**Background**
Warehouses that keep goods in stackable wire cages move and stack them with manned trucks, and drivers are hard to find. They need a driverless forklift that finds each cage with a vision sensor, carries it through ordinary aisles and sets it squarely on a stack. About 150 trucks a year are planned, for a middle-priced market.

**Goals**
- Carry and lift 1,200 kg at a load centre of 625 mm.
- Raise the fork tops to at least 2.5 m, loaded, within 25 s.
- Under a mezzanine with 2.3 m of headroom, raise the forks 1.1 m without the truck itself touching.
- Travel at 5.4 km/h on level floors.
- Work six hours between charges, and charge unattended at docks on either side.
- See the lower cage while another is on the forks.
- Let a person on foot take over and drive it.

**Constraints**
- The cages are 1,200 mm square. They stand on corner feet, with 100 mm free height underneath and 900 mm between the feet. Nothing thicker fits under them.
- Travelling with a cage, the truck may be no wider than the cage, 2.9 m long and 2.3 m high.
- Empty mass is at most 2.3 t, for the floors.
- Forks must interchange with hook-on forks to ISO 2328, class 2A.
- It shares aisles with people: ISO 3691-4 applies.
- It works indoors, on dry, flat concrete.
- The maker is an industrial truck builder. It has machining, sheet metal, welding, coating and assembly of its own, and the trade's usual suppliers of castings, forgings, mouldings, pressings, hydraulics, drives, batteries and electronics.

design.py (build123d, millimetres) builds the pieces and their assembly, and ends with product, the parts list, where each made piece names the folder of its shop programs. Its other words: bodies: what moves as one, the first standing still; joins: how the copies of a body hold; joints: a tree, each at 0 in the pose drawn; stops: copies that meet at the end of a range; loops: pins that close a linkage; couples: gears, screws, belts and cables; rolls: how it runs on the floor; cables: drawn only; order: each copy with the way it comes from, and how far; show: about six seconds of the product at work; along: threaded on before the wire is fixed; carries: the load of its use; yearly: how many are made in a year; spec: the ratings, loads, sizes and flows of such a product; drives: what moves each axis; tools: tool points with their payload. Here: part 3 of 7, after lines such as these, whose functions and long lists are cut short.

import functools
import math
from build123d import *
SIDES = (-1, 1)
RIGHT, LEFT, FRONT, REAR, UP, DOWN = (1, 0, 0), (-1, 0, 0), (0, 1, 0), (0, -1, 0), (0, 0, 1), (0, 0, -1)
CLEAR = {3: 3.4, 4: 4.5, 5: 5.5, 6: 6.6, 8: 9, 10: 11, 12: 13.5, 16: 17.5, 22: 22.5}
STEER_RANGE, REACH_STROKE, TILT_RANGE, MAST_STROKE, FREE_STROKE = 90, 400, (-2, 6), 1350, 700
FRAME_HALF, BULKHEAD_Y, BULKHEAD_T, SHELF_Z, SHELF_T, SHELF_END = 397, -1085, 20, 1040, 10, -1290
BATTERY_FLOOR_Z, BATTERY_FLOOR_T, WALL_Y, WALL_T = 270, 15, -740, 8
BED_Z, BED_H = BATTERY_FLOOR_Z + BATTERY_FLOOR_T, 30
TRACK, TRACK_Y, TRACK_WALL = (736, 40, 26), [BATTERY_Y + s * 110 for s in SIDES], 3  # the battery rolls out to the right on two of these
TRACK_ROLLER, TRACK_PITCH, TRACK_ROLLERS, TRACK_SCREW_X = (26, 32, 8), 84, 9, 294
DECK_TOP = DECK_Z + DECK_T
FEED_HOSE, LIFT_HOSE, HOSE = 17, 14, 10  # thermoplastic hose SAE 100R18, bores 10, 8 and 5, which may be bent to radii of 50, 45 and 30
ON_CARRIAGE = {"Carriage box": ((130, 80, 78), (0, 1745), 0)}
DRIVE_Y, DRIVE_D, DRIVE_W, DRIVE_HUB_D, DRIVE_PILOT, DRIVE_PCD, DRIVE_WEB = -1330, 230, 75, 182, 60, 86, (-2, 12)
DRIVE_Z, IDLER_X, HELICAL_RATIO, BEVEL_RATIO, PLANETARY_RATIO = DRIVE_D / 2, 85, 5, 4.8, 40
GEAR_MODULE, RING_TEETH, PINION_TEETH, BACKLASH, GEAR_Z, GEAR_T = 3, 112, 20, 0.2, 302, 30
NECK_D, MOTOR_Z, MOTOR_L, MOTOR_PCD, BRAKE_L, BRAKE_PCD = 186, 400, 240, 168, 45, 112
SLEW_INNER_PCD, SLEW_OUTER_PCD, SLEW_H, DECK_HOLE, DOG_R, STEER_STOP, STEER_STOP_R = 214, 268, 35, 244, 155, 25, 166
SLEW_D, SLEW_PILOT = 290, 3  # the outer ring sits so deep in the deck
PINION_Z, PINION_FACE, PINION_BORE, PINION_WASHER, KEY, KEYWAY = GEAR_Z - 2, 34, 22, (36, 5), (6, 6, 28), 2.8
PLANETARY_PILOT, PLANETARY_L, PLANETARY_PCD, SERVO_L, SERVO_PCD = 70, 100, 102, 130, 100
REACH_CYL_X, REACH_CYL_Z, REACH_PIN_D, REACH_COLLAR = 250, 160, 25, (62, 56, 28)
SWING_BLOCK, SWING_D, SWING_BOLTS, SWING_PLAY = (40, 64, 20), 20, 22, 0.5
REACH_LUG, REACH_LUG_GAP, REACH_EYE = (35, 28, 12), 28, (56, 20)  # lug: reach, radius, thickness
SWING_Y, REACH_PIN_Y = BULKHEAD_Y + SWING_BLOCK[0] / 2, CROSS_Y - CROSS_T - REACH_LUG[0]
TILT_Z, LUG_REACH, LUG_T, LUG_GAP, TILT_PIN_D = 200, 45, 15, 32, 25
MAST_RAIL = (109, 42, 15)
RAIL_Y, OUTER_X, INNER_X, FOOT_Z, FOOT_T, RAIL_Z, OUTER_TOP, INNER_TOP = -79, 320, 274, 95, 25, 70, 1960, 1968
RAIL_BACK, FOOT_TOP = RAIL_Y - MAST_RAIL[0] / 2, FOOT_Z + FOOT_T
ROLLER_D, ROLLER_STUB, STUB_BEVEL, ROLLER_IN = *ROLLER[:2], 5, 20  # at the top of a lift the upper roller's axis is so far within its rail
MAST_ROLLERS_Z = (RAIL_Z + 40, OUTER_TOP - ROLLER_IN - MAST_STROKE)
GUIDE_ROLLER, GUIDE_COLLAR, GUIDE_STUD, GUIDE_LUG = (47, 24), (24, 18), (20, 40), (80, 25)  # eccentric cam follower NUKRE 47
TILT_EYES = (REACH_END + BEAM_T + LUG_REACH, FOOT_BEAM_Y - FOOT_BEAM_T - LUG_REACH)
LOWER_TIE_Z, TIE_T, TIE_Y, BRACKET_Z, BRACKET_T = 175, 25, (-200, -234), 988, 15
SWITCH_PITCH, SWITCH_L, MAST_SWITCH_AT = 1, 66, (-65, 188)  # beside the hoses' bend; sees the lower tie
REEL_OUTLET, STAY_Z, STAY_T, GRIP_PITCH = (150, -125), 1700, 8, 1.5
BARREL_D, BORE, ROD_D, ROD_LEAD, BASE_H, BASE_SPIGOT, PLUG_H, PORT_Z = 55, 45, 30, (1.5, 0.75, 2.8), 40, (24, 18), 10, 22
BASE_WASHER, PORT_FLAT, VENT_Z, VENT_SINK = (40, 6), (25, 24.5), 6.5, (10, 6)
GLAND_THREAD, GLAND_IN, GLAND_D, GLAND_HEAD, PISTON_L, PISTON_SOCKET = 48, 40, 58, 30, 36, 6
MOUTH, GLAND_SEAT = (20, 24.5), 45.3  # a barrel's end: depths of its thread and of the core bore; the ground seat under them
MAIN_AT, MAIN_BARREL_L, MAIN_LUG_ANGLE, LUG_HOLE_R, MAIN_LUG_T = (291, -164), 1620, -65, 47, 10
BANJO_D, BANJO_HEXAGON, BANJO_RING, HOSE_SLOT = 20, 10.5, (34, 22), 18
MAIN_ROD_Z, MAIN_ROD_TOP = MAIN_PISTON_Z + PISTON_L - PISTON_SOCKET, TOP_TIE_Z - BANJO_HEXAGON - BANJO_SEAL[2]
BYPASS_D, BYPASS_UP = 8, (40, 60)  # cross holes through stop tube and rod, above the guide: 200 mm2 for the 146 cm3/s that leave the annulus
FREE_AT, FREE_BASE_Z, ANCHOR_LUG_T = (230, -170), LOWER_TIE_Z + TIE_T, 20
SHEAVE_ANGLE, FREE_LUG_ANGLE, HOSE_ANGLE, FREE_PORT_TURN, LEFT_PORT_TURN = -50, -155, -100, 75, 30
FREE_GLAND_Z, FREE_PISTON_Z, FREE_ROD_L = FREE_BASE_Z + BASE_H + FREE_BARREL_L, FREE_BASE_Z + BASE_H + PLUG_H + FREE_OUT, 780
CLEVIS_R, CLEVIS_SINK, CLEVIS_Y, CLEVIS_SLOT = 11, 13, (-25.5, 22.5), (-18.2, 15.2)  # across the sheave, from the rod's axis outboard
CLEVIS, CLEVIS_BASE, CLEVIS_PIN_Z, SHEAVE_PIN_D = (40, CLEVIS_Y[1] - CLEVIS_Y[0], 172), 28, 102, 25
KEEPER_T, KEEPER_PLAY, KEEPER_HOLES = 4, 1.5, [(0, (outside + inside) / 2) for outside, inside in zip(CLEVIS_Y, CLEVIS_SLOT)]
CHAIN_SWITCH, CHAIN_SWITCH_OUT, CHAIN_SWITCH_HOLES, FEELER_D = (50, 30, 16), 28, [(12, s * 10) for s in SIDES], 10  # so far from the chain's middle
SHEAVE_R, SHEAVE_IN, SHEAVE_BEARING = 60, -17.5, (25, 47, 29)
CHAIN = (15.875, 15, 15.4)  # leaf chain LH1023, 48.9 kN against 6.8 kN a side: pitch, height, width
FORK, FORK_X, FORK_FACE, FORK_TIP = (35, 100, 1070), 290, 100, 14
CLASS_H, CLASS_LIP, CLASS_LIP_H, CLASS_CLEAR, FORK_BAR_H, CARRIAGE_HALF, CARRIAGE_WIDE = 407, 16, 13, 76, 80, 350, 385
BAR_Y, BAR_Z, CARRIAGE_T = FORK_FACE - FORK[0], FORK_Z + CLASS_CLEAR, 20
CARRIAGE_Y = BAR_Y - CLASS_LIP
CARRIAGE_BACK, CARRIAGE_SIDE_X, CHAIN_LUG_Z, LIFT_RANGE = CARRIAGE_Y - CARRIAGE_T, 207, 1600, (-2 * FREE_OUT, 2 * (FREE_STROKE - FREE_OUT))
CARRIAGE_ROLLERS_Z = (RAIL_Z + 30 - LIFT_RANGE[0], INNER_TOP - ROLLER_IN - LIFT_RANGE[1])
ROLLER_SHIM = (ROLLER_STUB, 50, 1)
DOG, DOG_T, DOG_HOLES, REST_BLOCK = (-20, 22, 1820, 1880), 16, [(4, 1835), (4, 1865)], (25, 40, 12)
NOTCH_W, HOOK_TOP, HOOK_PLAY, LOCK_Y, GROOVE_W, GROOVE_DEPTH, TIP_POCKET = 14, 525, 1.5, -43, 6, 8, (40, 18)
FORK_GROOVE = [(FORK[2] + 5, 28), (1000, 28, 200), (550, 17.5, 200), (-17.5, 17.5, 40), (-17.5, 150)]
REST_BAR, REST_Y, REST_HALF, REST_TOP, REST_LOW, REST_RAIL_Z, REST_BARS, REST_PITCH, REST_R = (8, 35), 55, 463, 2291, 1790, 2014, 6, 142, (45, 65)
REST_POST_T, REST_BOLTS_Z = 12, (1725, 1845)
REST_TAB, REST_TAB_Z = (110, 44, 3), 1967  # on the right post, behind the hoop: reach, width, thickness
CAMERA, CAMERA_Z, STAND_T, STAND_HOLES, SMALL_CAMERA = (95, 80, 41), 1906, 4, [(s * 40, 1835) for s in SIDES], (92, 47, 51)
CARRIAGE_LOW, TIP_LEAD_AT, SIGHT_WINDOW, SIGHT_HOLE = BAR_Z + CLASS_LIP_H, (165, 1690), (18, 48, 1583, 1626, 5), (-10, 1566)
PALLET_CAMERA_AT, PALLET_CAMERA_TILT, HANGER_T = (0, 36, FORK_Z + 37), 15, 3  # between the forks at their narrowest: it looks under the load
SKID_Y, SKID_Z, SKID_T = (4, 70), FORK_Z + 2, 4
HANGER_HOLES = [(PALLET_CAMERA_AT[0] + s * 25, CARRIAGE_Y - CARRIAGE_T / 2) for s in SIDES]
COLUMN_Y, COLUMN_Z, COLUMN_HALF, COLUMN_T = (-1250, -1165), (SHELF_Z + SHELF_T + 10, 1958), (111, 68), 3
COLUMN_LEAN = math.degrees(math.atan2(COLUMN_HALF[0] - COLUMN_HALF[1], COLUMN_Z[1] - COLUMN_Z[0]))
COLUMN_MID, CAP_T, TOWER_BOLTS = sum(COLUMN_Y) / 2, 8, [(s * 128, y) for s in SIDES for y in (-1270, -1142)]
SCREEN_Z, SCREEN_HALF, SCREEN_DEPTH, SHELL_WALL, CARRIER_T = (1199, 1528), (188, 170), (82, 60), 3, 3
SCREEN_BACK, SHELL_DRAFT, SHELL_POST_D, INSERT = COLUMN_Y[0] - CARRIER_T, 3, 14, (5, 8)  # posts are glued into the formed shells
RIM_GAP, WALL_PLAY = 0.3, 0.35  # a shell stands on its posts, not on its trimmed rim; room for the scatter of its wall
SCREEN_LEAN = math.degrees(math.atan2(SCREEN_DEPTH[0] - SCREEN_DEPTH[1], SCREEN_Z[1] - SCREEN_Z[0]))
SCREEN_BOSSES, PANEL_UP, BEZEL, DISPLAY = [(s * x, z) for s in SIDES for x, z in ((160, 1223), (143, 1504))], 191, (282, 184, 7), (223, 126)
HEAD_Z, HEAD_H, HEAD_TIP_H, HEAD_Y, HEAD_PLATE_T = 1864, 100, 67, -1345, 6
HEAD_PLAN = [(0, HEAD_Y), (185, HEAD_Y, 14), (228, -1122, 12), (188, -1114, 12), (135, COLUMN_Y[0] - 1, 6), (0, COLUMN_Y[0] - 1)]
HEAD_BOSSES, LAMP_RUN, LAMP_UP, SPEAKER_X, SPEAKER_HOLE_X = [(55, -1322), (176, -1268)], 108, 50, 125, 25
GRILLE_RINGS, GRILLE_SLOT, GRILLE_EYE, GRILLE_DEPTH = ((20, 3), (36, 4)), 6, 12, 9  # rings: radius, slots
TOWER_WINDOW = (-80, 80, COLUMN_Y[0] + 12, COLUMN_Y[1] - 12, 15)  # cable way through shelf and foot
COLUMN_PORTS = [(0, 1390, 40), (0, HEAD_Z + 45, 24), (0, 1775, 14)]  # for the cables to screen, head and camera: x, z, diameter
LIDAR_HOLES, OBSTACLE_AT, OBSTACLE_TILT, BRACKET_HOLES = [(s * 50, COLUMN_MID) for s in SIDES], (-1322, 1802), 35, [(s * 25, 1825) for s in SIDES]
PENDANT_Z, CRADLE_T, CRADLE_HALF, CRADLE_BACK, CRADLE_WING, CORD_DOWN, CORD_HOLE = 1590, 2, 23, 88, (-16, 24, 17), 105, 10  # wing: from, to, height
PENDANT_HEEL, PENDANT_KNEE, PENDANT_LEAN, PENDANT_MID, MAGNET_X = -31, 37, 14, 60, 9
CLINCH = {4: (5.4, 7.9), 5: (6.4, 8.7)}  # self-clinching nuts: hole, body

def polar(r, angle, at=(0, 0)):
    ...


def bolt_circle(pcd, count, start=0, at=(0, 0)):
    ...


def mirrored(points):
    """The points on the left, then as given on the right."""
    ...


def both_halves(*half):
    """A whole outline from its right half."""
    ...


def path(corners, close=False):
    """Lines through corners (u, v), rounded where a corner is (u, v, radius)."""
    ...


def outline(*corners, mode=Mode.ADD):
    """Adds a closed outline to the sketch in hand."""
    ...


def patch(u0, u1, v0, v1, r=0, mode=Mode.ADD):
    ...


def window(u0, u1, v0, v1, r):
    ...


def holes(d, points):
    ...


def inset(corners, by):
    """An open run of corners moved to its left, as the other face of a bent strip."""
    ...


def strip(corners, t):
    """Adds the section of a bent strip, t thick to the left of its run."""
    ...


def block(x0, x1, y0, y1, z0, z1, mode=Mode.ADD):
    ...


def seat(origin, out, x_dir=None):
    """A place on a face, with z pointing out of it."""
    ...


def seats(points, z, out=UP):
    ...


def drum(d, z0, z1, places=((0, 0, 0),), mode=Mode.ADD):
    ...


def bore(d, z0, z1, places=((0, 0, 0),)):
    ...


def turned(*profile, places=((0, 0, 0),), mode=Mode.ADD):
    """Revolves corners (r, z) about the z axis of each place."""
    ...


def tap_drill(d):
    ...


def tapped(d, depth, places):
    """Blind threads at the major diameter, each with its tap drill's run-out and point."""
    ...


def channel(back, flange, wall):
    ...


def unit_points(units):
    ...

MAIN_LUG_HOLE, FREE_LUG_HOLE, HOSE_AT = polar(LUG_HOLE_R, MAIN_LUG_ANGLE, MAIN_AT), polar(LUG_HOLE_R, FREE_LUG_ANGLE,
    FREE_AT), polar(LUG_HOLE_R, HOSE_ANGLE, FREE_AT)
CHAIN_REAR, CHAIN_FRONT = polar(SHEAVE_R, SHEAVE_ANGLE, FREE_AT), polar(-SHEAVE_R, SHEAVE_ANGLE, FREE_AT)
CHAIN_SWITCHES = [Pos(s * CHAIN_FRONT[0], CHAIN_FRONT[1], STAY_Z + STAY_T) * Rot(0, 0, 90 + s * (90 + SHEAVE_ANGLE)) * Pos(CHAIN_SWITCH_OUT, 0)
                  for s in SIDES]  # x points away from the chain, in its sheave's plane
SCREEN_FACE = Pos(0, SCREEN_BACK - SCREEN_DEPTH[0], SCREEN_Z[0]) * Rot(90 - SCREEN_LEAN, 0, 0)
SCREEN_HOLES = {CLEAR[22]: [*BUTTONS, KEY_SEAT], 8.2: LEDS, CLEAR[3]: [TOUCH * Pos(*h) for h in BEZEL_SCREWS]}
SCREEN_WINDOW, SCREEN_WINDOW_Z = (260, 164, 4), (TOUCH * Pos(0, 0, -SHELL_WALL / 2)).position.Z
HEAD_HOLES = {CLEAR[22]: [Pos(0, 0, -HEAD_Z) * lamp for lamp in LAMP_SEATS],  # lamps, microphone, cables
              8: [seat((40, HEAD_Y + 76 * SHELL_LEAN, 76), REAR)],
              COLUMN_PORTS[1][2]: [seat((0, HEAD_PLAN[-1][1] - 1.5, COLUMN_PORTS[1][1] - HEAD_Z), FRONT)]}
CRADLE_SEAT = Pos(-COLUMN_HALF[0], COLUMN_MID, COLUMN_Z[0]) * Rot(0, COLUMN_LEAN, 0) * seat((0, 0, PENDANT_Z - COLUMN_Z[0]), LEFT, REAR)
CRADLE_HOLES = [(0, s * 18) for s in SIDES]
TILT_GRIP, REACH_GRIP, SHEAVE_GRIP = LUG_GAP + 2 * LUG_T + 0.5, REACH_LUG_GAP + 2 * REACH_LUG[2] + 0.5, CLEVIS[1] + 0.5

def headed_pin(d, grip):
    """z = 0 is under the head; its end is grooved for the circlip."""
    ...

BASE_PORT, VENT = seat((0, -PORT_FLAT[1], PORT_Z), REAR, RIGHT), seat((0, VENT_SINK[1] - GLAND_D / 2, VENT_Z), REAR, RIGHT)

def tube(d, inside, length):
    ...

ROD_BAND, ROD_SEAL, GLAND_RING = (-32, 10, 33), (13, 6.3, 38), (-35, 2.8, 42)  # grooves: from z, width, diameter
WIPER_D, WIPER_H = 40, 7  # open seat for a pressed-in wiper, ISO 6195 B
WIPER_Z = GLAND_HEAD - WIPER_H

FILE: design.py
def make_gland():
    """z = 0 is under the head."""
    inside, nose, thread, mouth = ROD_D / 2 + 0.2, GLAND_SEAT / 2 - 0.03, GLAND_THREAD / 2, WIPER_D / 2
    groove = lambda g, r: [(r, g[0]), (g[2] / 2, g[0]), (g[2] / 2, g[0] + g[1]), (r, g[0] + g[1])]
    with BuildPart() as p:
        turned((inside + 0.5, -GLAND_IN), (nose - 0.8, -GLAND_IN), (nose, 0.8 - GLAND_IN), *groove(GLAND_RING, nose), (nose, nose - thread - 17.5),
               (thread, -17.5), (thread, -3), (thread - 1.1, -3), (thread - 1.1, 0),
               (GLAND_D / 2, 0), (GLAND_D / 2, GLAND_HEAD - 1), (GLAND_D / 2 - 1, GLAND_HEAD), (mouth + 0.6, GLAND_HEAD), (mouth, GLAND_HEAD - 0.6),
               (mouth, WIPER_Z), (inside, WIPER_Z), *groove(ROD_SEAL, inside)[::-1], *groove(ROD_BAND, inside)[::-1], (inside, 0.5 - GLAND_IN))
        turned((0, 0), (2, 0), (2, -5), (0, -6.2), places=seats(bolt_circle(49, 2), GLAND_HEAD), mode=Mode.SUBTRACT)  # for a pin spanner
        # under the rod seal: bleeds a ram, vents the dry side of a free-lift piston
        bore(VENT_SINK[0], 0, VENT_SINK[1], [VENT])
        bore(5, -10, 0, [VENT])
    return p.part


GUIDE_BAND, PISTON_SEAL = (20, 10, 42), (7, 6.3, 37)  # grooves: from z, width, diameter


def piston(screw, head, gap, grooves):
    r, socket = BORE / 2 - gap, ROD_D / 2 + 0.03
    with BuildPart() as p:
        turned((head[0] / 2, 0), (r - 1, 0), (r, 1), *(c for z, w, d in grooves for c in ((r, z), (d / 2, z), (d / 2, z + w), (r, z + w))),
               (r, PISTON_L - 1), (r - 1, PISTON_L), (socket + 0.5, PISTON_L),
               (socket, PISTON_L - 0.5), (socket, PISTON_L - PISTON_SOCKET), (CLEAR[screw] / 2, PISTON_L - PISTON_SOCKET),
               (CLEAR[screw] / 2, head[1]), (head[0] / 2, head[1]))
    return p.part


def make_ram_guide():
    """Unsealed: oil passes through the rod's cross holes and the hollow screw, so the ram works on its rod's area."""
    return piston(16, (26, 17), 0.6, [GUIDE_BAND])


def make_piston():
    return piston(12, (20, 15), 0.2, [PISTON_SEAL, GUIDE_BAND])


def rod(length):
    """Both ends are chamfered; at the upper one a 20 degree cone leads into the gland's seals."""
    r, (chamfer, drop, cone) = ROD_D / 2, ROD_LEAD
    turned((0, 0), (r - chamfer, 0), (r, chamfer), (r, length - cone), (r - drop, length - chamfer + drop), (r - chamfer, length), (0, length))


def make_ram_rod():
    # hollow, to carry oil up to the inner mast
    length = MAIN_ROD_TOP - MAIN_ROD_Z
    with BuildPart() as p:
        rod(length)
        bore(tap_drill(16), 0, length)
        bore(16, -30, 0, [seat((0, 0, 0), DOWN), Pos(0, 0, length)])
        bore(BYPASS_D, -ROD_D, ROD_D, [seat((0, 0, PISTON_SOCKET + up), RIGHT) for up in BYPASS_UP])
    return p.part


def make_free_rod():
    with BuildPart() as p:
        rod(FREE_ROD_L)
        tapped(12, 28, [seat((0, 0, 0), DOWN), Pos(0, 0, FREE_ROD_L)])
    return p.part


def make_ram_lug():
    with BuildPart() as p:
        with BuildSketch():
            outline((0, -12), (LUG_HOLE_R + 13, -12, 11), (LUG_HOLE_R + 13, 12, 11), (0, 12))
            holes(BARREL_D, [(0, 0)])
            holes(CLEAR[10], [(LUG_HOLE_R, 0)])
        extrude(amount=MAIN_LUG_T)
    return p.part


def make_anchor_lug():
    """Wraps the back of a free-lift barrel above the piston's travel: holds the chain's fixed end, and is screwed to the rail's bracket."""
    with BuildPart() as p:
        with BuildSketch():
            outline(polar(20, -170), (*polar(66, -172), 10), (*polar(68, -135), 20), (*polar(64, -95), 20), (*polar(80, -62), 12),
                    (*polar(80, -38), 12), polar(20, -22))
            holes(BARREL_D, [(0, 0)])
            holes(CLEAR[12], [polar(SHEAVE_R, SHEAVE_ANGLE)])
            holes(CLEAR[10], [polar(LUG_HOLE_R, FREE_LUG_ANGLE)])
            SlotCenterPoint(polar(LUG_HOLE_R + 20, HOSE_ANGLE), polar(LUG_HOLE_R, HOSE_ANGLE), LIFT_HOSE + 2, mode=Mode.SUBTRACT)  # the hose is laid in
        extrude(amount=ANCHOR_LUG_T)
    return p.part


def make_clevis():
    with BuildPart() as p:
        with BuildSketch():
            patch(-CLEVIS[0] / 2, CLEVIS[0] / 2, *CLEVIS_Y)
            holes(CLEAR[12], [(0, 0)])
        extrude(amount=CLEVIS[2])
        with BuildSketch(Plane.YZ):
            patch(*CLEVIS_SLOT, CLEVIS_BASE, CLEVIS[2] + 20, CLEVIS_R)
        extrude(amount=CLEVIS[0], both=True, mode=Mode.SUBTRACT)
        bore(20, CLEVIS_BASE - CLEVIS_SINK, CLEVIS_BASE + 10)
        bore(SHEAVE_PIN_D, -CLEVIS[1], CLEVIS[1], [seat((0, 0, CLEVIS_PIN_Z), FRONT)])
        tapped(4, 10, seats(KEEPER_HOLES, CLEVIS[2]))
    return p.part


def skewed(*points):
    """Points of the right clevis, turned as it stands."""
    return [tuple(Vector(*p).rotate(Axis.Z, SHEAVE_ANGLE))[:2] for p in points]


def make_chain_keeper():
    # Closes the clevis 2.5 above the chain. Its fork lies round the inner rail's corner, so that the head cannot swivel
    half, (near, far) = CLEVIS[0] / 2, CLEVIS_Y
    x, y = INNER_X - MAST_RAIL[1] - KEEPER_PLAY - FREE_AT[0], RAIL_BACK - KEEPER_PLAY - FREE_AT[1]
    with BuildPart() as p:
        with BuildSketch():
            outline(*((*corner, 6) for corner in skewed((-half, near - 2.5), (half, near - 2.5), (half, far + 1.5))),
                    (x + 24, y, 3), (x, y, 1), (x, y + 15, 3), (x - 14, y + 15, 5))
            holes(CLEAR[4], skewed(*KEEPER_HOLES))
        extrude(amount=KEEPER_T)
    return p.part


def make_sheave():
    """z = 0 is the middle of the chain's groove and of the bearing."""
    rim, half, inside = SHEAVE_R + 4, SHEAVE_BEARING[2] / 2, SHEAVE_BEARING[1] / 2 - 0.015  # seat 47 P7
    side, root = (CHAIN[2] + 1) / 2, SHEAVE_R - CHAIN[1] / 2
    with BuildPart() as p:
        turned((inside - 2, SHEAVE_IN), (rim - 0.5, SHEAVE_IN), (rim, SHEAVE_IN + 0.5), (rim, -side), (root, -side), (root, side), (rim, side),
               (rim, half - 0.5), (rim - 0.5, half), (inside + 0.7, half), (inside, half - 0.7), (inside, -half), (inside - 2, -half))
    return p.part


def make_sheave_spacer():
    return tube(31, SHEAVE_PIN_D + 0.2, CLEVIS_SLOT[1] - CLEVIS_SLOT[0] - SHEAVE_BEARING[2] - 1.4)


def make_sheave_pin():
    return headed_pin(SHEAVE_PIN_D - 0.02, SHEAVE_GRIP)  # 25 g6: the bearing's inner ring stands still


# ---------------------------------------------------------------- inner mast

def make_inner_rail():
    """The mast rollers' stubs go through the web. Each is welded in a bevel from inside the channel, with its roller off,
    and dressed flush: that face is the track of the carriage's side rollers."""
    r, wall = ROLLER_STUB / 2, MAST_RAIL[2]
    with BuildPart() as p:
        with BuildSketch():
            channel(*MAST_RAIL)
        extrude(amount=INNER_TOP - RAIL_Z)
        turned((0, 0), (r, 0), (r, wall - STUB_BEVEL), (r + STUB_BEVEL * math.tan(math.radians(60)), wall), (0, wall),
               places=[seat((0, 0, z - RAIL_Z), FRONT) for z in MAST_ROLLERS_Z], mode=Mode.SUBTRACT)
    return p.part


def make_carriage_rest():
    with BuildPart() as p:
        with BuildSketch():
            patch(0, REST_BLOCK[0], 0, REST_BLOCK[1])
        extrude(amount=REST_BLOCK[2])
    return p.part


def make_carriage_stop():
    """The dog: screwed to the carriage's side once the carriage is in."""
    with BuildPart() as p:
        with BuildSketch():
            patch(*DOG, 3)
            holes(10, DOG_HOLES)
        extrude(amount=DOG_T)
    return p.part


TIE_NECK = [(212, RAIL_BACK), (178, -168, 20), (160, TIE_Y[0], 20)]  # passes behind the carriage's chain lug


def make_lower_tie():
    with BuildPart() as p:
        with BuildSketch():
            outline(*both_halves((235, TIE_Y[1], 15), (258, -200, 15), (258, RAIL_BACK), *TIE_NECK))
            holes(BASE_SPIGOT[0] + 0.5, mirrored([FREE_AT]))
        extrude(amount=TIE_T)
    return p.part


def make_top_tie():
    with BuildPart() as p:
        with BuildSketch():
            outline(*both_halves((270, TIE_Y[1], 20), (316, -190, 20), (316, RAIL_BACK - 4, 6), (INNER_X, RAIL_BACK - 4),
                                 (INNER_X, RAIL_BACK), *TIE_NECK))
            holes(BANJO_D + 2, mirrored([MAIN_AT]))  # each rod finds its own line before its nut is drawn up
            for x, y in mirrored([HOSE_AT]):
                SlotCenterPoint((x, TIE_Y[1]), (x, y), HOSE_SLOT, mode=Mode.SUBTRACT)  # the hose is laid in from behind
        extrude(amount=TIE_T)
    return p.part


def make_cylinder_bracket():
    with BuildPart() as p:
        with BuildSketch():
            outline((256, RAIL_BACK), (211, RAIL_BACK), (168, -176, 15), (168, -208, 12), (FREE_AT[0] - 29, -208, 4),
                    (FREE_AT[0] - 29, FREE_AT[1]), (256, FREE_AT[1] + 20))
            holes(BARREL_D + 3, [FREE_AT])
            holes(10, [FREE_LUG_HOLE])
        extrude(amount=BRACKET_T)
    return p.part


# ---------------------------------------------------------------- carriage, forks and backrest

def make_carriage_plate():
    low, high = CARRIAGE_LOW, BAR_Z + CLASS_H - CLASS_LIP_H
    with BuildPart() as p:
        with BuildSketch():
            outline(*both_halves((CARRIAGE_HALF, low, 5), (CARRIAGE_HALF, 1700, 10), (CARRIAGE_WIDE, 1700, 5), (CARRIAGE_WIDE, high, 5)))
            holes(24, mirrored([TIP_LEAD_AT]))
            window(*SIGHT_WINDOW)
            holes(20, [SIGHT_HOLE])
        extrude(amount=CARRIAGE_T)
        tapped(6, 12, seats(STAND_HOLES, CARRIAGE_T) + [seat((x, low, CARRIAGE_T / 2), REAR) for x, y in HANGER_HOLES])
        tapped(5, 10, seats(unit_points(ON_CARRIAGE), CARRIAGE_T))
        tapped(8, 22, [seat((s * CARRIAGE_WIDE, z, CARRIAGE_T / 2), (s, 0, 0)) for s in SIDES for z in REST_BOLTS_Z])
    return p.part


def make_fork_bar():
    """y = 0 is the edge that a fork's hook grips, with notches for its lock pin."""
    with BuildPart() as p:
        with BuildSketch():
            patch(-CARRIAGE_HALF, CARRIAGE_HALF, -FORK_BAR_H, 0, 3)
            for x, in mirrored([(FORK_X - 90 * k,) for k in range(3)]):
                window(x - NOTCH_W / 2, x + NOTCH_W / 2, -10, 10, 3)
        extrude(amount=CLASS_LIP)
    return p.part


def make_carriage_side():
    with BuildPart() as p:
        with BuildSketch():
            low, high = CARRIAGE_ROLLERS_Z[0] - 40, CARRIAGE_ROLLERS_Z[1] + 40
            outline((CARRIAGE_BACK, CARRIAGE_LOW + 10), (CARRIAGE_BACK, DOG[3] + 6), (RAIL_Y + 30, high, 25), (RAIL_Y - 35, high, 25),
                    (RAIL_Y - 35, low, 25), (RAIL_Y + 30, low, 25))
            holes(CLEAR[10], DOG_HOLES)
            holes(ROLLER_STUB + 0.3, [(RAIL_Y, z) for z in CARRIAGE_ROLLERS_Z])
        extrude(amount=CARRIAGE_T)
    return p.part


def make_chain_lug():
    x, y = CHAIN_FRONT
    with BuildPart() as p:
        with BuildSketch():
            outline((CARRIAGE_SIDE_X, -55), (CARRIAGE_SIDE_X, RAIL_Y - 35), (x + 10, y - 15, 13), (x - 17, y - 15, 13), (x - 17, -95, 20))
            holes(CLEAR[12], [CHAIN_FRONT])
        extrude(amount=ANCHOR_LUG_T)
    return p.part


def make_cable_stay():
    # reaches round the chain and carries its switch; the right one takes the pull of the reel's cable
    x, y = REEL_OUTLET
    with BuildPart() as p:
        with BuildSketch():
            outline((CARRIAGE_SIDE_X, -55), (CARRIAGE_SIDE_X, -100), (x + 17, -100, 10), (x + 17, y - 17, 15), (x - 17, y - 17, 15), (x - 17, -80, 25))
            holes(16, [REEL_OUTLET])
            holes(4, [tuple((CHAIN_SWITCHES[1] * Pos(*h)).position)[:2] for h in CHAIN_SWITCH_HOLES])
        extrude(amount=STAY_T)
    return p.part

def make_fork():
    """x runs along the blade from the fork's face, y up from its underside; the hooks fit an ISO 2328 class 2A carriage."""
    t, width, length = FORK
    hook, lip, top = -t - CLASS_LIP - 15, -t - CLASS_LIP, CLASS_CLEAR + CLASS_H
    # it hangs behind the upper bar and leans on the lower one: each throat's play is on the other side
    shank, low_lip = HOOK_PLAY - t, lip - HOOK_PLAY
    with BuildPart() as p:
        with BuildSketch():
            outline((length, t, 3), (0, t, 22), (0, HOOK_TOP, 8), (hook, HOOK_TOP, 8), (hook, top - 11), (lip, top - 11),
                    # reliefs for the bar's edges
                    (lip, top + 4, 2), (lip + 4.5, top + 4, 2), (lip + 4.5, top), (shank - 4.5, top), (shank - 4.5, top + 4, 2), (shank, top + 4, 2),
                    (shank, top - FORK_BAR_H - 5), (-t, top - FORK_BAR_H - 45), (-t, CLASS_CLEAR - 2.5, 2), (low_lip, CLASS_CLEAR - 2.5, 2),
                    (low_lip, CLASS_CLEAR + 11), (hook, CLASS_CLEAR + 11), (hook, 52, 8), (-t, 40, 8), (-t, 0, 28), (550, 0, 600),
                    (length, t - FORK_TIP, 3))
        extrude(amount=width)
        with BuildSketch(Plane.XY.offset(width)):
            SlotArc(path(FORK_GROOVE), GROOVE_W)
        extrude(amount=-GROOVE_DEPTH, mode=Mode.SUBTRACT)
        with BuildSketch(Plane.XY.offset(width)):
            SlotCenterPoint((length, FORK_GROOVE[0][1]), (length - TIP_POCKET[0], FORK_GROOVE[0][1]), GROOVE_W)
        extrude(amount=-TIP_POCKET[1], mode=Mode.SUBTRACT)
        bore(16, top - HOOK_TOP, 0, [seat((LOCK_Y, HOOK_TOP, width / 2), FRONT)])
    return p.part


REST_POST_OUT = CARRIAGE_WIDE + REST_POST_T
HOOP_RUN = both_halves((REST_HALF, REST_TOP, REST_R[1]), (REST_HALF, REST_LOW, REST_R[0]), (REST_POST_OUT, REST_LOW))
HOOP_RUN = HOOP_RUN[3:] + HOOP_RUN[:3]


def make_backrest_hoop():
    with BuildPart() as p:
        with BuildSketch():
            strip(inset(HOOP_RUN, -REST_BAR[0] / 2), REST_BAR[0])
        extrude(amount=REST_BAR[1] / 2, both=True)
    return p.part


def flat_bar(length):
    with BuildPart() as p:
        with BuildSketch():
            Rectangle(*REST_BAR)
        extrude(amount=length)
    return p.part


def make_backrest_rail():
    return flat_bar(2 * REST_HALF - REST_BAR[0])


def make_backrest_bar():
    return flat_bar(REST_TOP - REST_RAIL_Z - 1.5 * REST_BAR[0])


REST_BOLT_Y = CARRIAGE_Y - CARRIAGE_T / 2


def make_backrest_post():
    with BuildPart() as p:
        with BuildSketch():
            outline((22, 1698, 6), (82, 1698, 6), (82, REST_RAIL_Z), (36, REST_RAIL_Z), (22, 1900, 30))
            holes(CLEAR[8], [(REST_BOLT_Y, z) for z in REST_BOLTS_Z])
        extrude(amount=REST_POST_T)
    return p.part


def make_backrest_tab():
    """x runs out from the post; a tapered flange is folded down along its front edge."""
    reach, width, t = REST_TAB
    with BuildPart() as p:
        with BuildSketch(Plane.YZ):
            strip([(0, 0), (width, 0, 2 * t), (width, -28)], -t)
        extrude(amount=reach)
        with BuildSketch(Plane.XZ):
            outline((20, -28), (reach, -28), (reach, -12))
        extrude(amount=-width, mode=Mode.SUBTRACT)
    return p.part


CAMERA_Y = CARRIAGE_BACK - 48
CAMERA_HOLES = [(s * 30, CAMERA_Y) for s in SIDES]


def make_camera_stand():
    with BuildPart() as p:
        with BuildSketch(Plane.YZ):
            strip([(CARRIAGE_BACK, STAND_HOLES[0][1] - 18), (CARRIAGE_BACK, CAMERA_Z, 2 * STAND_T), (CAMERA_Y - 42, CAMERA_Z)], STAND_T)
        extrude(amount=66, both=True)
        bore(CLEAR[6], 0, STAND_T, [seat((x, CARRIAGE_BACK, z), REAR) for x, z in STAND_HOLES])
        bore(CLEAR[4], CAMERA_Z - STAND_T, CAMERA_Z, CAMERA_HOLES)
    return p.part


def make_camera_guard():
    with BuildPart() as p:
        with BuildSketch():
            strip([(60, 0), (60, 54, 2 * STAND_T), (-60, 54, 2 * STAND_T), (-60, 0)], STAND_T)
        extrude(amount=CAMERA[1])
    return p.part


def make_camera_hanger():
    # hangs under the carriage plate; two screws clamp the pallet camera between its cheeks
    half, r, (x, y, z) = SMALL_CAMERA[0] / 2 + HANGER_T, 2 * HANGER_T, PALLET_CAMERA_AT
    with BuildPart() as p:
        with BuildSketch(Plane.XZ.offset(1 - CARRIAGE_Y)):
            strip([(x + half, SKID_Z + SKID_T), (x + half, CARRIAGE_LOW, r), (x - half, CARRIAGE_LOW, r), (x - half, SKID_Z + SKID_T)], HANGER_T)
        extrude(amount=30)
        bore(CLEAR[5], -half, half, [seat((x, y, z), RIGHT)])
        bore(CLEAR[6], CARRIAGE_LOW - HANGER_T, CARRIAGE_LOW, HANGER_HOLES)
    return p.part


def make_camera_skid():
    # closes the hanger under the camera, with holes for the hanger screws' key
    half = SMALL_CAMERA[0] / 2 + HANGER_T + SKID_T
    with BuildPart() as p:
        with BuildSketch():
            patch(-half, half, *SKID_Y, 8)
            holes(12, HANGER_HOLES)
        extrude(amount=SKID_T)
    return p.part


# ---------------------------------------------------------------- tower

def column_face(less=0):
    return both_halves((COLUMN_HALF[0] - less, COLUMN_Z[0]), (COLUMN_HALF[1] - less, COLUMN_Z[1]))


def make_column():
    """Back and sides folded from one sheet."""
    with BuildPart() as p:
        for wall, mode in ((0, Mode.ADD), (COLUMN_T, Mode.SUBTRACT)):
            with BuildPart(mode=mode) as form:
                with BuildSketch(Plane.XZ.offset(-COLUMN_Y[0] - wall)):
                    outline(*column_face(wall / math.cos(math.radians(COLUMN_LEAN))))
                extrude(amount=COLUMN_Y[0] - COLUMN_Y[1] + COLUMN_T)
                fillet(form.faces().sort_by(Axis.Y)[0].edges().sort_by(SortBy.LENGTH)[-2:], 2 * COLUMN_T - wall)
        for x, z, d in COLUMN_PORTS:
            bore(d, -COLUMN_T, 0, [seat((x, COLUMN_Y[0], z), REAR)])
        bore(CLINCH[5][0], -COLUMN_T, 0, [seat((x, COLUMN_Y[0], z), REAR) for x, z in BRACKET_HOLES])
        bore(CLINCH[4][0], -COLUMN_T - 1, 1, [CRADLE_SEAT * Pos(*h) for h in CRADLE_HOLES])
        bore(CORD_HOLE, -COLUMN_T - 1, 1, [CRADLE_SEAT * Pos(0, -CORD_DOWN)])
    return p.part


def make_column_front():
    with BuildPart() as p:
        with BuildSketch():
            outline(*column_face())
        extrude(amount=COLUMN_T)
    return p.part


def make_tower_foot():
    with BuildPart() as p:
        with BuildSketch():
            patch(-145, 145, -1286, -1126, 10)
            window(*TOWER_WINDOW)
            holes(CLEAR[10], TOWER_BOLTS)
        extrude(amount=SHELF_T)
    return p.part


def make_tower_cap():
    with BuildPart() as p:
        with BuildSketch():
            patch(-COLUMN_HALF[1], COLUMN_HALF[1], *COLUMN_Y, 6)
            holes(20, [(0, COLUMN_MID)])
            holes(5, LIDAR_HOLES)
        extrude(amount=CAP_T)
    return p.part


def screen_outline(less=0):
    return both_halves((SCREEN_HALF[0] - less, SCREEN_Z[0] + less, 22 - less), (SCREEN_HALF[1] - less, SCREEN_Z[1] - less, 22 - less))


def make_screen_plate():
    with BuildPart() as p:
        with BuildSketch():
            outline(*screen_outline())
            holes(CLEAR[4], SCREEN_BOSSES)
            holes(COLUMN_PORTS[0][2], [COLUMN_PORTS[0][:2]])
        extrude(amount=CARRIER_T)
    return p.part


def shell_post(length, lean=0):
    """Its tip, at z = 0, takes an M4 insert; its foot is cut to the lean of the shell."""
    with BuildPart() as p:
        drum(SHELL_POST_D, -length - SHELL_POST_D, 0)
        split(bisect_by=Plane(Pos(0, 0, -length) * Rot(0, -lean, 0)))
        turned((0, 0), (INSERT[0] / 2, 0), (INSERT[0] / 2, -INSERT[1] - 2), (0, -INSERT[1] - 3.5), mode=Mode.SUBTRACT)
    return p.part


def screen_post(z):
    lean = math.radians(SCREEN_LEAN)
    return shell_post(SCREEN_DEPTH[0] - SHELL_WALL / math.cos(lean) - (z - SCREEN_Z[0]) * math.tan(lean), SCREEN_LEAN)


def make_long_screen_post():
    return screen_post(SCREEN_BOSSES[0][1])


def make_short_screen_post():
    return screen_post(SCREEN_BOSSES[1][1])


def make_head_post():
    return shell_post(HEAD_H - SHELL_WALL)


def screen_form(wall):
    with BuildPart() as p:
        with BuildSketch(Plane.XZ.offset(-SCREEN_BACK)):
            outline(*screen_outline(wall))
        extrude(amount=SCREEN_DEPTH[0] + 5, taper=SHELL_DRAFT)
        split(bisect_by=Plane(SCREEN_FACE).offset(-wall), keep=Keep.BOTTOM)
        fillet(p.faces().sort_by(Axis.Y)[0].edges(), 11 - wall)
    return p.part


def make_screen_housing():
    with BuildPart() as p:
        add(screen_form(0))
        add(screen_form(SHELL_WALL), mode=Mode.SUBTRACT)
        split(bisect_by=Plane.XZ.offset(RIM_GAP - SCREEN_BACK))
        with BuildSketch(Plane.XZ.offset(-SCREEN_BACK)):
            with Locations((0, SCREEN_WINDOW_Z)):
                RectangleRounded(*SCREEN_WINDOW)
        extrude(amount=SCREEN_DEPTH[0], mode=Mode.SUBTRACT)
        for d, places in SCREEN_HOLES.items():
            bore(d, -SHELL_WALL - 0.5, 1, places)
    return p.part


SPEAKER_HOLES = [(SPEAKER_X + s * SPEAKER_HOLE_X, HEAD_Y + 29) for s in SIDES]


def make_head_plate():
    with BuildPart() as p:
        with BuildSketch():
            outline(*both_halves(*HEAD_PLAN[1:4], (HEAD_PLAN[4][0], COLUMN_Y[0], 6)))
            holes(CLEAR[4], mirrored(HEAD_BOSSES) + SPEAKER_HOLES)
        extrude(amount=HEAD_PLATE_T)
    return p.part


def head_form(wall):
    """z = 0 is on the head plate; the wings drop toward their tips."""
    with BuildPart() as p:
        with BuildSketch():
            outline(*both_halves(*inset(HEAD_PLAN, wall)[1:-1]))
        extrude(amount=HEAD_H, taper=SHELL_DRAFT)
        with BuildSketch(Plane.YZ):
            outline((HEAD_Y - 5, -5), (-1105, -5), (-1105, HEAD_TIP_H - 8 - wall * 1.1), (-1190 - wall * 0.23, HEAD_H - wall, 120 - wall),
                    (HEAD_Y - 5, HEAD_H - wall))
        extrude(amount=240, both=True, mode=Mode.INTERSECT)
        walls = [edge for face in p.faces() if abs(face.normal_at().Z) < 0.1 for edge in face.edges()]
        fillet({edge for face in p.faces() if face.normal_at().Z > 0.5 for edge in face.edges() if edge in walls}, 7 - wall)
    return p.part


def grille_arcs():
    """The middle lines of the slots in front of the speaker, round its axis."""
    return [Edge.make_circle(r, start_angle=360 * k / count + 15, end_angle=360 * (k + 1) / count - 15)
            for r, count in GRILLE_RINGS for k in range(count)]


def make_head():
    with BuildPart() as p:
        add(head_form(0))
        add(head_form(SHELL_WALL), mode=Mode.SUBTRACT)
        split(bisect_by=Plane.XY.offset(RIM_GAP))
        with BuildSketch(Plane.XZ.offset(-HEAD_Y)):
            with Locations((SPEAKER_X, HEAD_H / 2)):
                Circle(GRILLE_EYE / 2)
                for arc in grille_arcs():
                    SlotArc(arc, GRILLE_SLOT)
        extrude(amount=-GRILLE_DEPTH, mode=Mode.SUBTRACT)
        for d, places in HEAD_HOLES.items():
            bore(d, -2 * SHELL_WALL, 1, places)
    return p.part


def make_camera_bracket():
    half, y, z = SMALL_CAMERA[0] / 2 + COLUMN_T, *OBSTACLE_AT
    with BuildPart() as p:
        with BuildSketch(Plane.XY.offset(1758)):
            strip([(half, y - 30), (half, COLUMN_Y[0], 2 * COLUMN_T), (-half, COLUMN_Y[0], 2 * COLUMN_T), (-half, y - 30)], COLUMN_T)
        extrude(amount=90)
        with BuildSketch(Plane.YZ):
            outline((COLUMN_Y[0] + 5, 1758), (-1285, 1758, 10), (y - 22, z - 18, 10), (y - 22, z + 18, 10),
                    (-1285, 1848, 10), (COLUMN_Y[0] + 5, 1848))
        extrude(amount=half, both=True, mode=Mode.INTERSECT)
        bore(CLEAR[5], -half, half, [seat((0, y, z), RIGHT)])
        bore(CLEAR[5], 0, COLUMN_T, [seat((x, COLUMN_Y[0], h), REAR) for x, h in BRACKET_HOLES])
        bore(COLUMN_PORTS[2][2], 0, COLUMN_T, [seat((0, COLUMN_Y[0], COLUMN_PORTS[2][1]), REAR)])
    return p.part


def make_pendant_cradle():
    """Holds the handle between two wings and on a ledge; its back runs up behind the stop button and is propped on the column."""
    t, half, (top, out) = CRADLE_T, CRADLE_HALF, polar(CRADLE_BACK, PENDANT_LEAN, (PENDANT_KNEE, CRADLE_T))
    with BuildPart() as p:
        with BuildSketch(Plane.XZ.offset(-CRADLE_WING[1])):
            strip([(-half, CRADLE_WING[2]), (-half, 0, 2 * t), (half, 0, 2 * t), (half, CRADLE_WING[2])], t)
        extrude(amount=CRADLE_WING[1] - CRADLE_WING[0])
        with BuildSketch(Plane.YZ):  # ledge and back
            strip([(top, 0), (top, out, 2 * t), (PENDANT_KNEE, t, t), (PENDANT_HEEL, t, t), (PENDANT_HEEL, 13)], t)
        extrude(amount=half - 2 * t, both=True)
        bore(CLEAR[4], 0, t, CRADLE_HOLES)
    return p.part


# ---------------------------------------------------------------- bought: fasteners, bearings and seals

SCREW_HEADS = {"ISO4762": {3: 5.5, 4: 7, 5: 8.5, 6: 10, 8: 13, 10: 16, 12: 18, 16: 24},
               "ISO7380": {4: 7.6, 5: 9.5, 6: 10.5, 8: 14}, "ISO10642": {4: 8.96, 6: 13.44}}


@functools.cache
def make_screw(standard, d, length):
    r, head, lead = d / 2, SCREW_HEADS[standard][d] / 2, min(0.12 * d, 0.6)
    top = {"ISO4762": d, "ISO7380": 0.55 * d, "ISO10642": 0}[standard]
    crown = {"ISO4762": [(r, 0), (head, 0), (head, 0.9 * d), (head - 0.1 * d, d)],
             "ISO7380": [(r, 0), (head, 0), (head, 0.08 * d), (0.85 * head, 0.28 * d), (0.45 * head, top)],
             "ISO10642": [(r, r - head), (head, 0)]}[standard]
    with BuildPart() as p:
        turned((0, -length), (r - lead, -length), (r, lead - length), *crown, (0, top))
        with BuildSketch(Plane.XY.offset(top)):
            RegularPolygon((0.4 if standard == "ISO4762" else 0.3) * d, 6, major_radius=False)
        extrude(amount=-0.45 * d, mode=Mode.SUBTRACT)
    return p.part


def nut(d, flats, height):
    with BuildPart() as p:
        with BuildSketch():
            RegularPolygon(flats / 2, 6, major_radius=False)
            holes(d, [(0, 0)])
        extrude(amount=height)
    return p.part


def make_ballast_nut():
    with BuildPart() as p:
        add(nut(16, 24, 14.8))
        turned((8, 14.8), (11.3, 14.8), (9.6, 19.6), (8, 19.6))
    return p.part


def clinch_nut(d):
    with BuildPart() as p:
        drum(CLINCH[d][0], -0.9, 0)
        drum(CLINCH[d][1], 0, 2)
        bore(d, -0.9, 2)
    return p.part


def make_grease_nipple():
    with BuildPart() as p:
        add(nut(2, 7, 3))
        turned((1, -5.5), (3, -5.5), (3, 3), (2.2, 5), (3.25, 7.5), (2, 10), (1, 10))
    return p.part


def make_breather():
    with BuildPart() as p:
        turned((1.2, -6), (2.5, -6), (2.5, 0), (4.5, 0), (4.5, 5, 1), (0, 5), (0, 2), (1.2, 2))
        block(-5, 5, -0.6, 0.6, 3.5, 5, Mode.SUBTRACT)
    return p.part


def plain_pin(d, length):
    """From z = 0 down: a threaded rod or a set screw."""
    with BuildPart() as p:
        turned((0, 0), (d / 2, 0), (d / 2, 0.6 - length), (d / 2 - 0.6, -length), (0, -length))
    return p.part


def make_insert():
    with BuildPart() as p:
        drum(INSERT[0], -INSERT[1], 0)
        bore(4, -INSERT[1], 0)
    return p.part


def make_locknut():
    with BuildPart() as p:
        add(tube(52, 35, 8))
        with PolarLocations(26, 4):
            Box(4, 5, 20, mode=Mode.SUBTRACT)
    return p.part


def bearing_ring(size, outer, wider=0):
    """One ring of a rolling bearing, with the track as a ridge and its groove."""
    inside, outside, width = size
    track, mid = (0.68 * inside + 0.32 * outside) / 2 + 0.03 * outer, width / 2
    race = [(track, width), (track, mid + 3), (track + 3, mid), (track, mid - 3), (track, 0)]
    with BuildPart() as p:
        if outer:
            turned((outside / 2, 0), (outside / 2, width), *race)
        else:
            turned((inside / 2, -wider), (inside / 2, width + wider), (track, width + wider), *race[1:4], (track, -wider))
    return p.part


def combined_roller(d, stub, sunk, tread, face, height):
    """z = 0 is on its plate: a weld-in stub, a radial roller and a side-thrust roller in its face."""
    with BuildPart() as p:
        turned((0, -sunk), (stub / 2 - 1.5, -sunk), (stub / 2, 1.5 - sunk), (stub / 2, 0), (stub / 2 + 7, 0), (stub / 2 + 7, face - tread),
               (d / 2, face - tread, 2), (d / 2, face, 2), (0, face))
        block(-11, 11, -8, 8, face, height)
    return p.part


def make_roller_shim():
    inside, outside, t = ROLLER_SHIM
    with BuildPart() as p:
        drum(outside, 0, t)
        bore(inside + 0.1, 0, t)
    return p.part


def make_guide_roller():
    """z = 0 is on its lug; it is turned in its eccentric collar to its gap from the rail, and locked by its nut."""
    (d, width), (collar, sunk), (stud, length) = GUIDE_ROLLER, GUIDE_COLLAR, GUIDE_STUD
    with BuildPart() as p:
        turned((0, -length), (stud / 2 - 1, -length), (stud / 2, 1 - length), (stud / 2, -sunk), (collar / 2 - 0.02, -sunk), (collar / 2 - 0.02, 0),
               (15, 0), (15, 0.8), (d / 2, 0.8, 1), (d / 2, width + 0.8, 1), (0, width + 0.8))
        with BuildSketch(Plane.XY.offset(width + 0.8)):
            RegularPolygon(5, 6, major_radius=False)
        extrude(amount=-6, mode=Mode.SUBTRACT)
    return p.part


TRACK_AXLES = [seat(((k - (TRACK_ROLLERS - 1) / 2) * TRACK_PITCH, 0, BED_H - TRACK_ROLLER[0] / 2), FRONT) for k in range(TRACK_ROLLERS)]


def make_roller_track():
    length, width, height = TRACK
    with BuildPart() as p:
        with BuildSketch(Plane.YZ):
            channel(width, height, TRACK_WALL)
        extrude(amount=length / 2, both=True)
        drum(TRACK_ROLLER[2], -width / 2, width / 2, TRACK_AXLES)
        bore(CLEAR[6], 0, TRACK_WALL, mirrored([(TRACK_SCREW_X, 0)]))
    return p.part


def make_track_roller():
    d, width, axle = TRACK_ROLLER
    return tube(d, axle + 0.1, width)


def make_battery_catch():
    """A sprung index pin in the front wall; z = 0 is on the wall."""
    with BuildPart() as p:
        turned((0, -21), (4, -21), (5, -20), (5, -WALL_T), (8, -WALL_T), (8, 0), (11, 0), (11, 8), (14, 12), (14, 22, 3), (0, 22))
    return p.part


def make_o_ring():
    with BuildPart() as p:
        Torus(GLAND_RING[2] / 2 + 1, 1)
    return p.part


def groove_ring(groove, other):
    """A seal or guide band in its groove, reaching to the diameter that it runs on."""
    return tube(max(groove[2], other), min(groove[2], other), groove[1] - 0.2)


def make_wiper():
    r, lip = WIPER_D / 2 + 0.04, ROD_D / 2 - 0.4
    with BuildPart() as p:
        turned((ROD_D / 2 + 0.5, 0), (r, 0), (r, 5), (r - 3, 5), (lip + 1, WIPER_H), (lip, WIPER_H), (lip, 4))
    return p.part


def split_ring(d, inside, length, gap):
    with BuildPart() as p:
        add(tube(d, inside, length))
        block(0, d, -gap / 2, gap / 2, 0, length, Mode.SUBTRACT)
    return p.part


def make_key(less=0):
    with BuildPart() as p:
        with BuildSketch(Plane.YZ):
            SlotOverall(KEY[2], KEY[0] - less, rotation=90)
        extrude(amount=KEY[1])
    return p.part


# ---------------------------------------------------------------- bought: drive unit, about the steering axis

NECK_BOLTS, SLEW_INNER_BOLTS, SLEW_OUTER_BOLTS = bolt_circle(MOTOR_PCD, 4, 45), bolt_circle(SLEW_INNER_PCD, 8,
    22.5), bolt_circle(SLEW_OUTER_PCD, 8, 22.5)
BRAKE_BOLTS, ENCODER_BOLTS, SERVO_BOLTS = bolt_circle(BRAKE_PCD, 3, 90), bolt_circle(68, 2), bolt_circle(SERVO_PCD, 4, 45)
DRIVE_AXLE = seat((0, 0, DRIVE_Z), RIGHT, FRONT)
WHEEL_BOLTS = [DRIVE_AXLE * seat((*h, DRIVE_WEB[1]), DOWN) for h in bolt_circle(DRIVE_PCD, 5, 36)]


def make_gear_case():
    with BuildPart() as p:
        drum(250, 240, GEAR_Z)
        drum(160, 240, GEAR_Z - 6, [(IDLER_X, 0)])
        drum(NECK_D - 0.1, GEAR_Z, MOTOR_Z)
        drum(160, 42, 124, [DRIVE_AXLE])
        drum(110, 124, 130, [DRIVE_AXLE])
        block(42, 124, -55, 55, DRIVE_Z, 245)
        drum(20, 130, 136, [DRIVE_AXLE * Pos(0, y) for y in (-30, 25)])  # oil drain and level plugs
        bore(50.1, 42, 70, [DRIVE_AXLE])
        bore(142, 70, 112.2, [DRIVE_AXLE])
        bore(24.1, 180, 253, [(IDLER_X, 0)])
        bore(144, 252.8, 281.2, [(IDLER_X, 0)])
        bore(30.1, 252.8, MOTOR_Z)
        bore(10, GEAR_Z - 18, GEAR_Z, SLEW_INNER_BOLTS)
        bore(8, MOTOR_Z - 20, MOTOR_Z, NECK_BOLTS)
    return p.part


def make_gear_output():
    """Wheel flange, shaft and crown wheel."""
    with BuildPart() as p:
        turned((0, 2), (DRIVE_PILOT / 2 - 1, 2), (DRIVE_PILOT / 2 - 0.03, 3), (DRIVE_PILOT / 2 - 0.03, DRIVE_WEB[1]), (55, DRIVE_WEB[1]), (55, 34),
               (35, 34), (35, 41.8), (25, 41.8),
               (25, 100), (68, 100), (68, 112), (0, 112), places=[DRIVE_AXLE])
        bore(12, -19, 0, WHEEL_BOLTS)
    return p.part


def make_gear_idler():
    """Helical wheel and bevel pinion."""
    with BuildPart() as p:
        turned((0, 160), (14, 160), (14, 182), (12, 182), (12, 253), (70, 253), (70, 281), (0, 281), places=[(IDLER_X, 0)])
    return p.part


def make_gear_input():
    with BuildPart() as p:
        turned((0, 253), (14, 253), (14, 282), (15, 282), (15, 390), (10, 390), (10, 349), (0, 349))
    return p.part


def make_traction_stator():
    with BuildPart() as p:
        drum(NECK_D, 0, 12)
        drum(140, 12, MOTOR_L)
        with BuildSketch(Plane.XY.offset(25)):
            with PolarLocations(70, 24, 7.5):
                Rectangle(10, 4)
        extrude(amount=MOTOR_L - 45)
        block(-35, 35, 60, 96, 150, 215)  # terminal box
        drum(12, 215, 228, [(x, 86) for x in (-22, 0, 22)])
        bore(20.1, 0, MOTOR_L)
        bore(91, 19.8, MOTOR_L - 19.8)
        bore(CLEAR[8], 0, 12, NECK_BOLTS)
        bore(5, MOTOR_L - 13, MOTOR_L, BRAKE_BOLTS)
    return p.part


def make_traction_rotor():
    with BuildPart() as p:
        drum(20, -50, MOTOR_L + BRAKE_L + 20)
        drum(90, 20, MOTOR_L - 20)
    return p.part


def make_brake():
    with BuildPart() as p:
        drum(128, 0, BRAKE_L)
        bore(21, 0, BRAKE_L)
        bore(98, 5.8, 16.2)
        bore(CLEAR[5], 0, BRAKE_L, BRAKE_BOLTS)
        bore(4, BRAKE_L - 10, BRAKE_L, ENCODER_BOLTS)
    return p.part


def make_traction_encoder():
    with BuildPart() as p:
        drum(78, 0, 3)
        drum(56, 3, 30)
        bore(21, 0, 22)
        bore(46, 7.8, 16.2)
        bore(CLEAR[4], 0, 3, ENCODER_BOLTS)
    return p.part


SLEW_TOP = SLEW_H + 3 + SLEW_PILOT
SHAFT_SHOULDER, SHAFT_TIP = PINION_Z + PINION_FACE - DECK_TOP, PINION_Z + 1 - DECK_TOP
SHAFT_END, KEY_SEAT_Z = seat((0, 0, SHAFT_TIP), DOWN), (SHAFT_SHOULDER + SHAFT_TIP) / 2


def slew_ring(outer):
    race = [(120 + 0.05 * outer + r, z) for r, z in ((0, SLEW_H), (0, 24), (5, 19), (0, 14), (0, 3))]
    with BuildPart() as p:
        if outer:
            turned((SLEW_D / 2 - 0.04, 3), (SLEW_D / 2 - 0.04, SLEW_TOP - 0.5), (SLEW_D / 2 - 0.54, SLEW_TOP), (race[0][0], SLEW_TOP), *race[1:])
            bore(10, SLEW_TOP - 24, SLEW_TOP, SLEW_OUTER_BOLTS)
        else:
            turned((NECK_D / 2 + 0.05, 0), (NECK_D / 2 + 0.05, SLEW_H), *race[:-1], (120, 0))
            bore(CLEAR[10], 0, SLEW_H, SLEW_INNER_BOLTS)
    return p.part


def make_planetary_case():
    """Its neck reaches through the deck and holds the output bearing just above the pinion."""
    with BuildPart() as p:
        with BuildSketch():
            RectangleRounded(90, 90, 10, rotation=45)
            holes(CLEAR[8], bolt_circle(PLANETARY_PCD, 4))
        extrude(amount=15)
        drum(PLANETARY_PILOT - 0.05, SHAFT_SHOULDER + 3, 0)
        drum(80, 15, PLANETARY_L - 15)
        with BuildSketch(Plane.XY.offset(PLANETARY_L - 15)):
            RectangleRounded(84, 84, 4)
            holes(6, SERVO_BOLTS)
        extrude(amount=15)
        bore(30.1, SHAFT_SHOULDER, PLANETARY_L)
        bore(62, 9.8, 40.2)
    return p.part


def make_planetary_output():
    with BuildPart() as p:
        turned((0, SHAFT_TIP), (10, SHAFT_TIP), (PINION_BORE / 2 - 0.01, SHAFT_TIP + 1), (PINION_BORE / 2 - 0.01, SHAFT_SHOULDER),
               (15, SHAFT_SHOULDER), (15, 10), (30, 10), (30, 40), (0, 40))
        add(Pos(PINION_BORE / 2 - 3.5, 0, KEY_SEAT_Z) * make_key(0.03), mode=Mode.SUBTRACT)  # keyseat 6 P9
        bore(8, -19, 0, [SHAFT_END])  # centre hole DIN 332 DR M8
    return p.part


def make_planetary_input():
    with BuildPart() as p:
        turned((0, 40.3), (8, 40.3), (8, 60), (15, 60), (15, PLANETARY_L - 0.3), (7, PLANETARY_L - 0.3), (7, 74), (0, 74))
        block(0, 9.3, -2.52, 2.52, 74, PLANETARY_L, Mode.SUBTRACT)
    return p.part


def make_servo_stator():
    with BuildPart() as p:
        with BuildSketch():
            RectangleRounded(84, 84, 4)
            holes(CLEAR[6], SERVO_BOLTS)
        extrude(amount=10)
        with BuildSketch(Plane.XY.offset(10)):
            RectangleRounded(80, 80, 32)
        extrude(amount=SERVO_L - 35)
        drum(70, SERVO_L - 25, SERVO_L)  # encoder cap
        block(38, 52, -22, 22, 75, 100)  # sockets
        bore(14.1, 0, 110)
        bore(41, 14.8, 95.2)
    return p.part


def make_servo_rotor():
    with BuildPart() as p:
        drum(14, -25, 108)
        block(0, 9, -2.5, 2.5, -23, -3)  # key
        drum(40, 15, 95)
    return p.part


def proximity_switch(out):
    """Its face stands so far beyond its lock nut."""
    with BuildPart() as p:
        drum(12, -out, SWITCH_L - out)
        add(nut(11, 17, 4))
    return p.part


# ---------------------------------------------------------------- bought: hydraulics

REACH_BARREL, REACH_LENGTH = (-240, 270), REACH_PIN_Y - SWING_Y  # from the trunnions
REACH_PORTS, REACH_PISTON = [seat((0, -22, REACH_BARREL[0] + z), REAR) for z in (40, 14)], REACH_BARREL[1] - 55


def make_reach_barrel():
    across, half = [seat((0, 0, 0), RIGHT)], REACH_COLLAR[0] / 2 + SWING_BLOCK[2]
    with BuildPart() as p:
        drum(50, *REACH_BARREL)
        with BuildSketch():
            RectangleRounded(*REACH_COLLAR[:2], 12)
        extrude(amount=REACH_COLLAR[2] / 2, both=True)
        drum(SWING_D - 0.1, -half, half, across)
        bore(24, 0, 4, REACH_PORTS)  # both on top of the end cap
        bore(14, -13, 0, REACH_PORTS)
        bore(40.1, REACH_PISTON - REACH_STROKE, REACH_PISTON + 30)
        bore(25.1, REACH_PISTON + 30, REACH_BARREL[1])
    return p.part


def make_reach_rod():
    (d, width), eye = REACH_EYE, [seat((0, 0, REACH_LENGTH), RIGHT)]
    with BuildPart() as p:
        drum(40, REACH_PISTON, REACH_PISTON + 30)
        drum(25, REACH_PISTON + 30, REACH_LENGTH - 42)
        block(-width / 2, width / 2, -12, 12, REACH_LENGTH - 42, REACH_LENGTH - 20)
        drum(d, -width / 2, width / 2, eye)  # with its spherical bearing GE 25
        bore(REACH_PIN_D, -width, width, eye)
    return p.part


TILT_LENGTH = TILT_EYES[1] - TILT_EYES[0]


def cylinder_eye(z):
    eye = [seat((0, 0, z), RIGHT)]
    drum(50, 0.5 - LUG_GAP / 2, LUG_GAP / 2 - 0.5, eye)
    bore(TILT_PIN_D, -20, 20, eye)
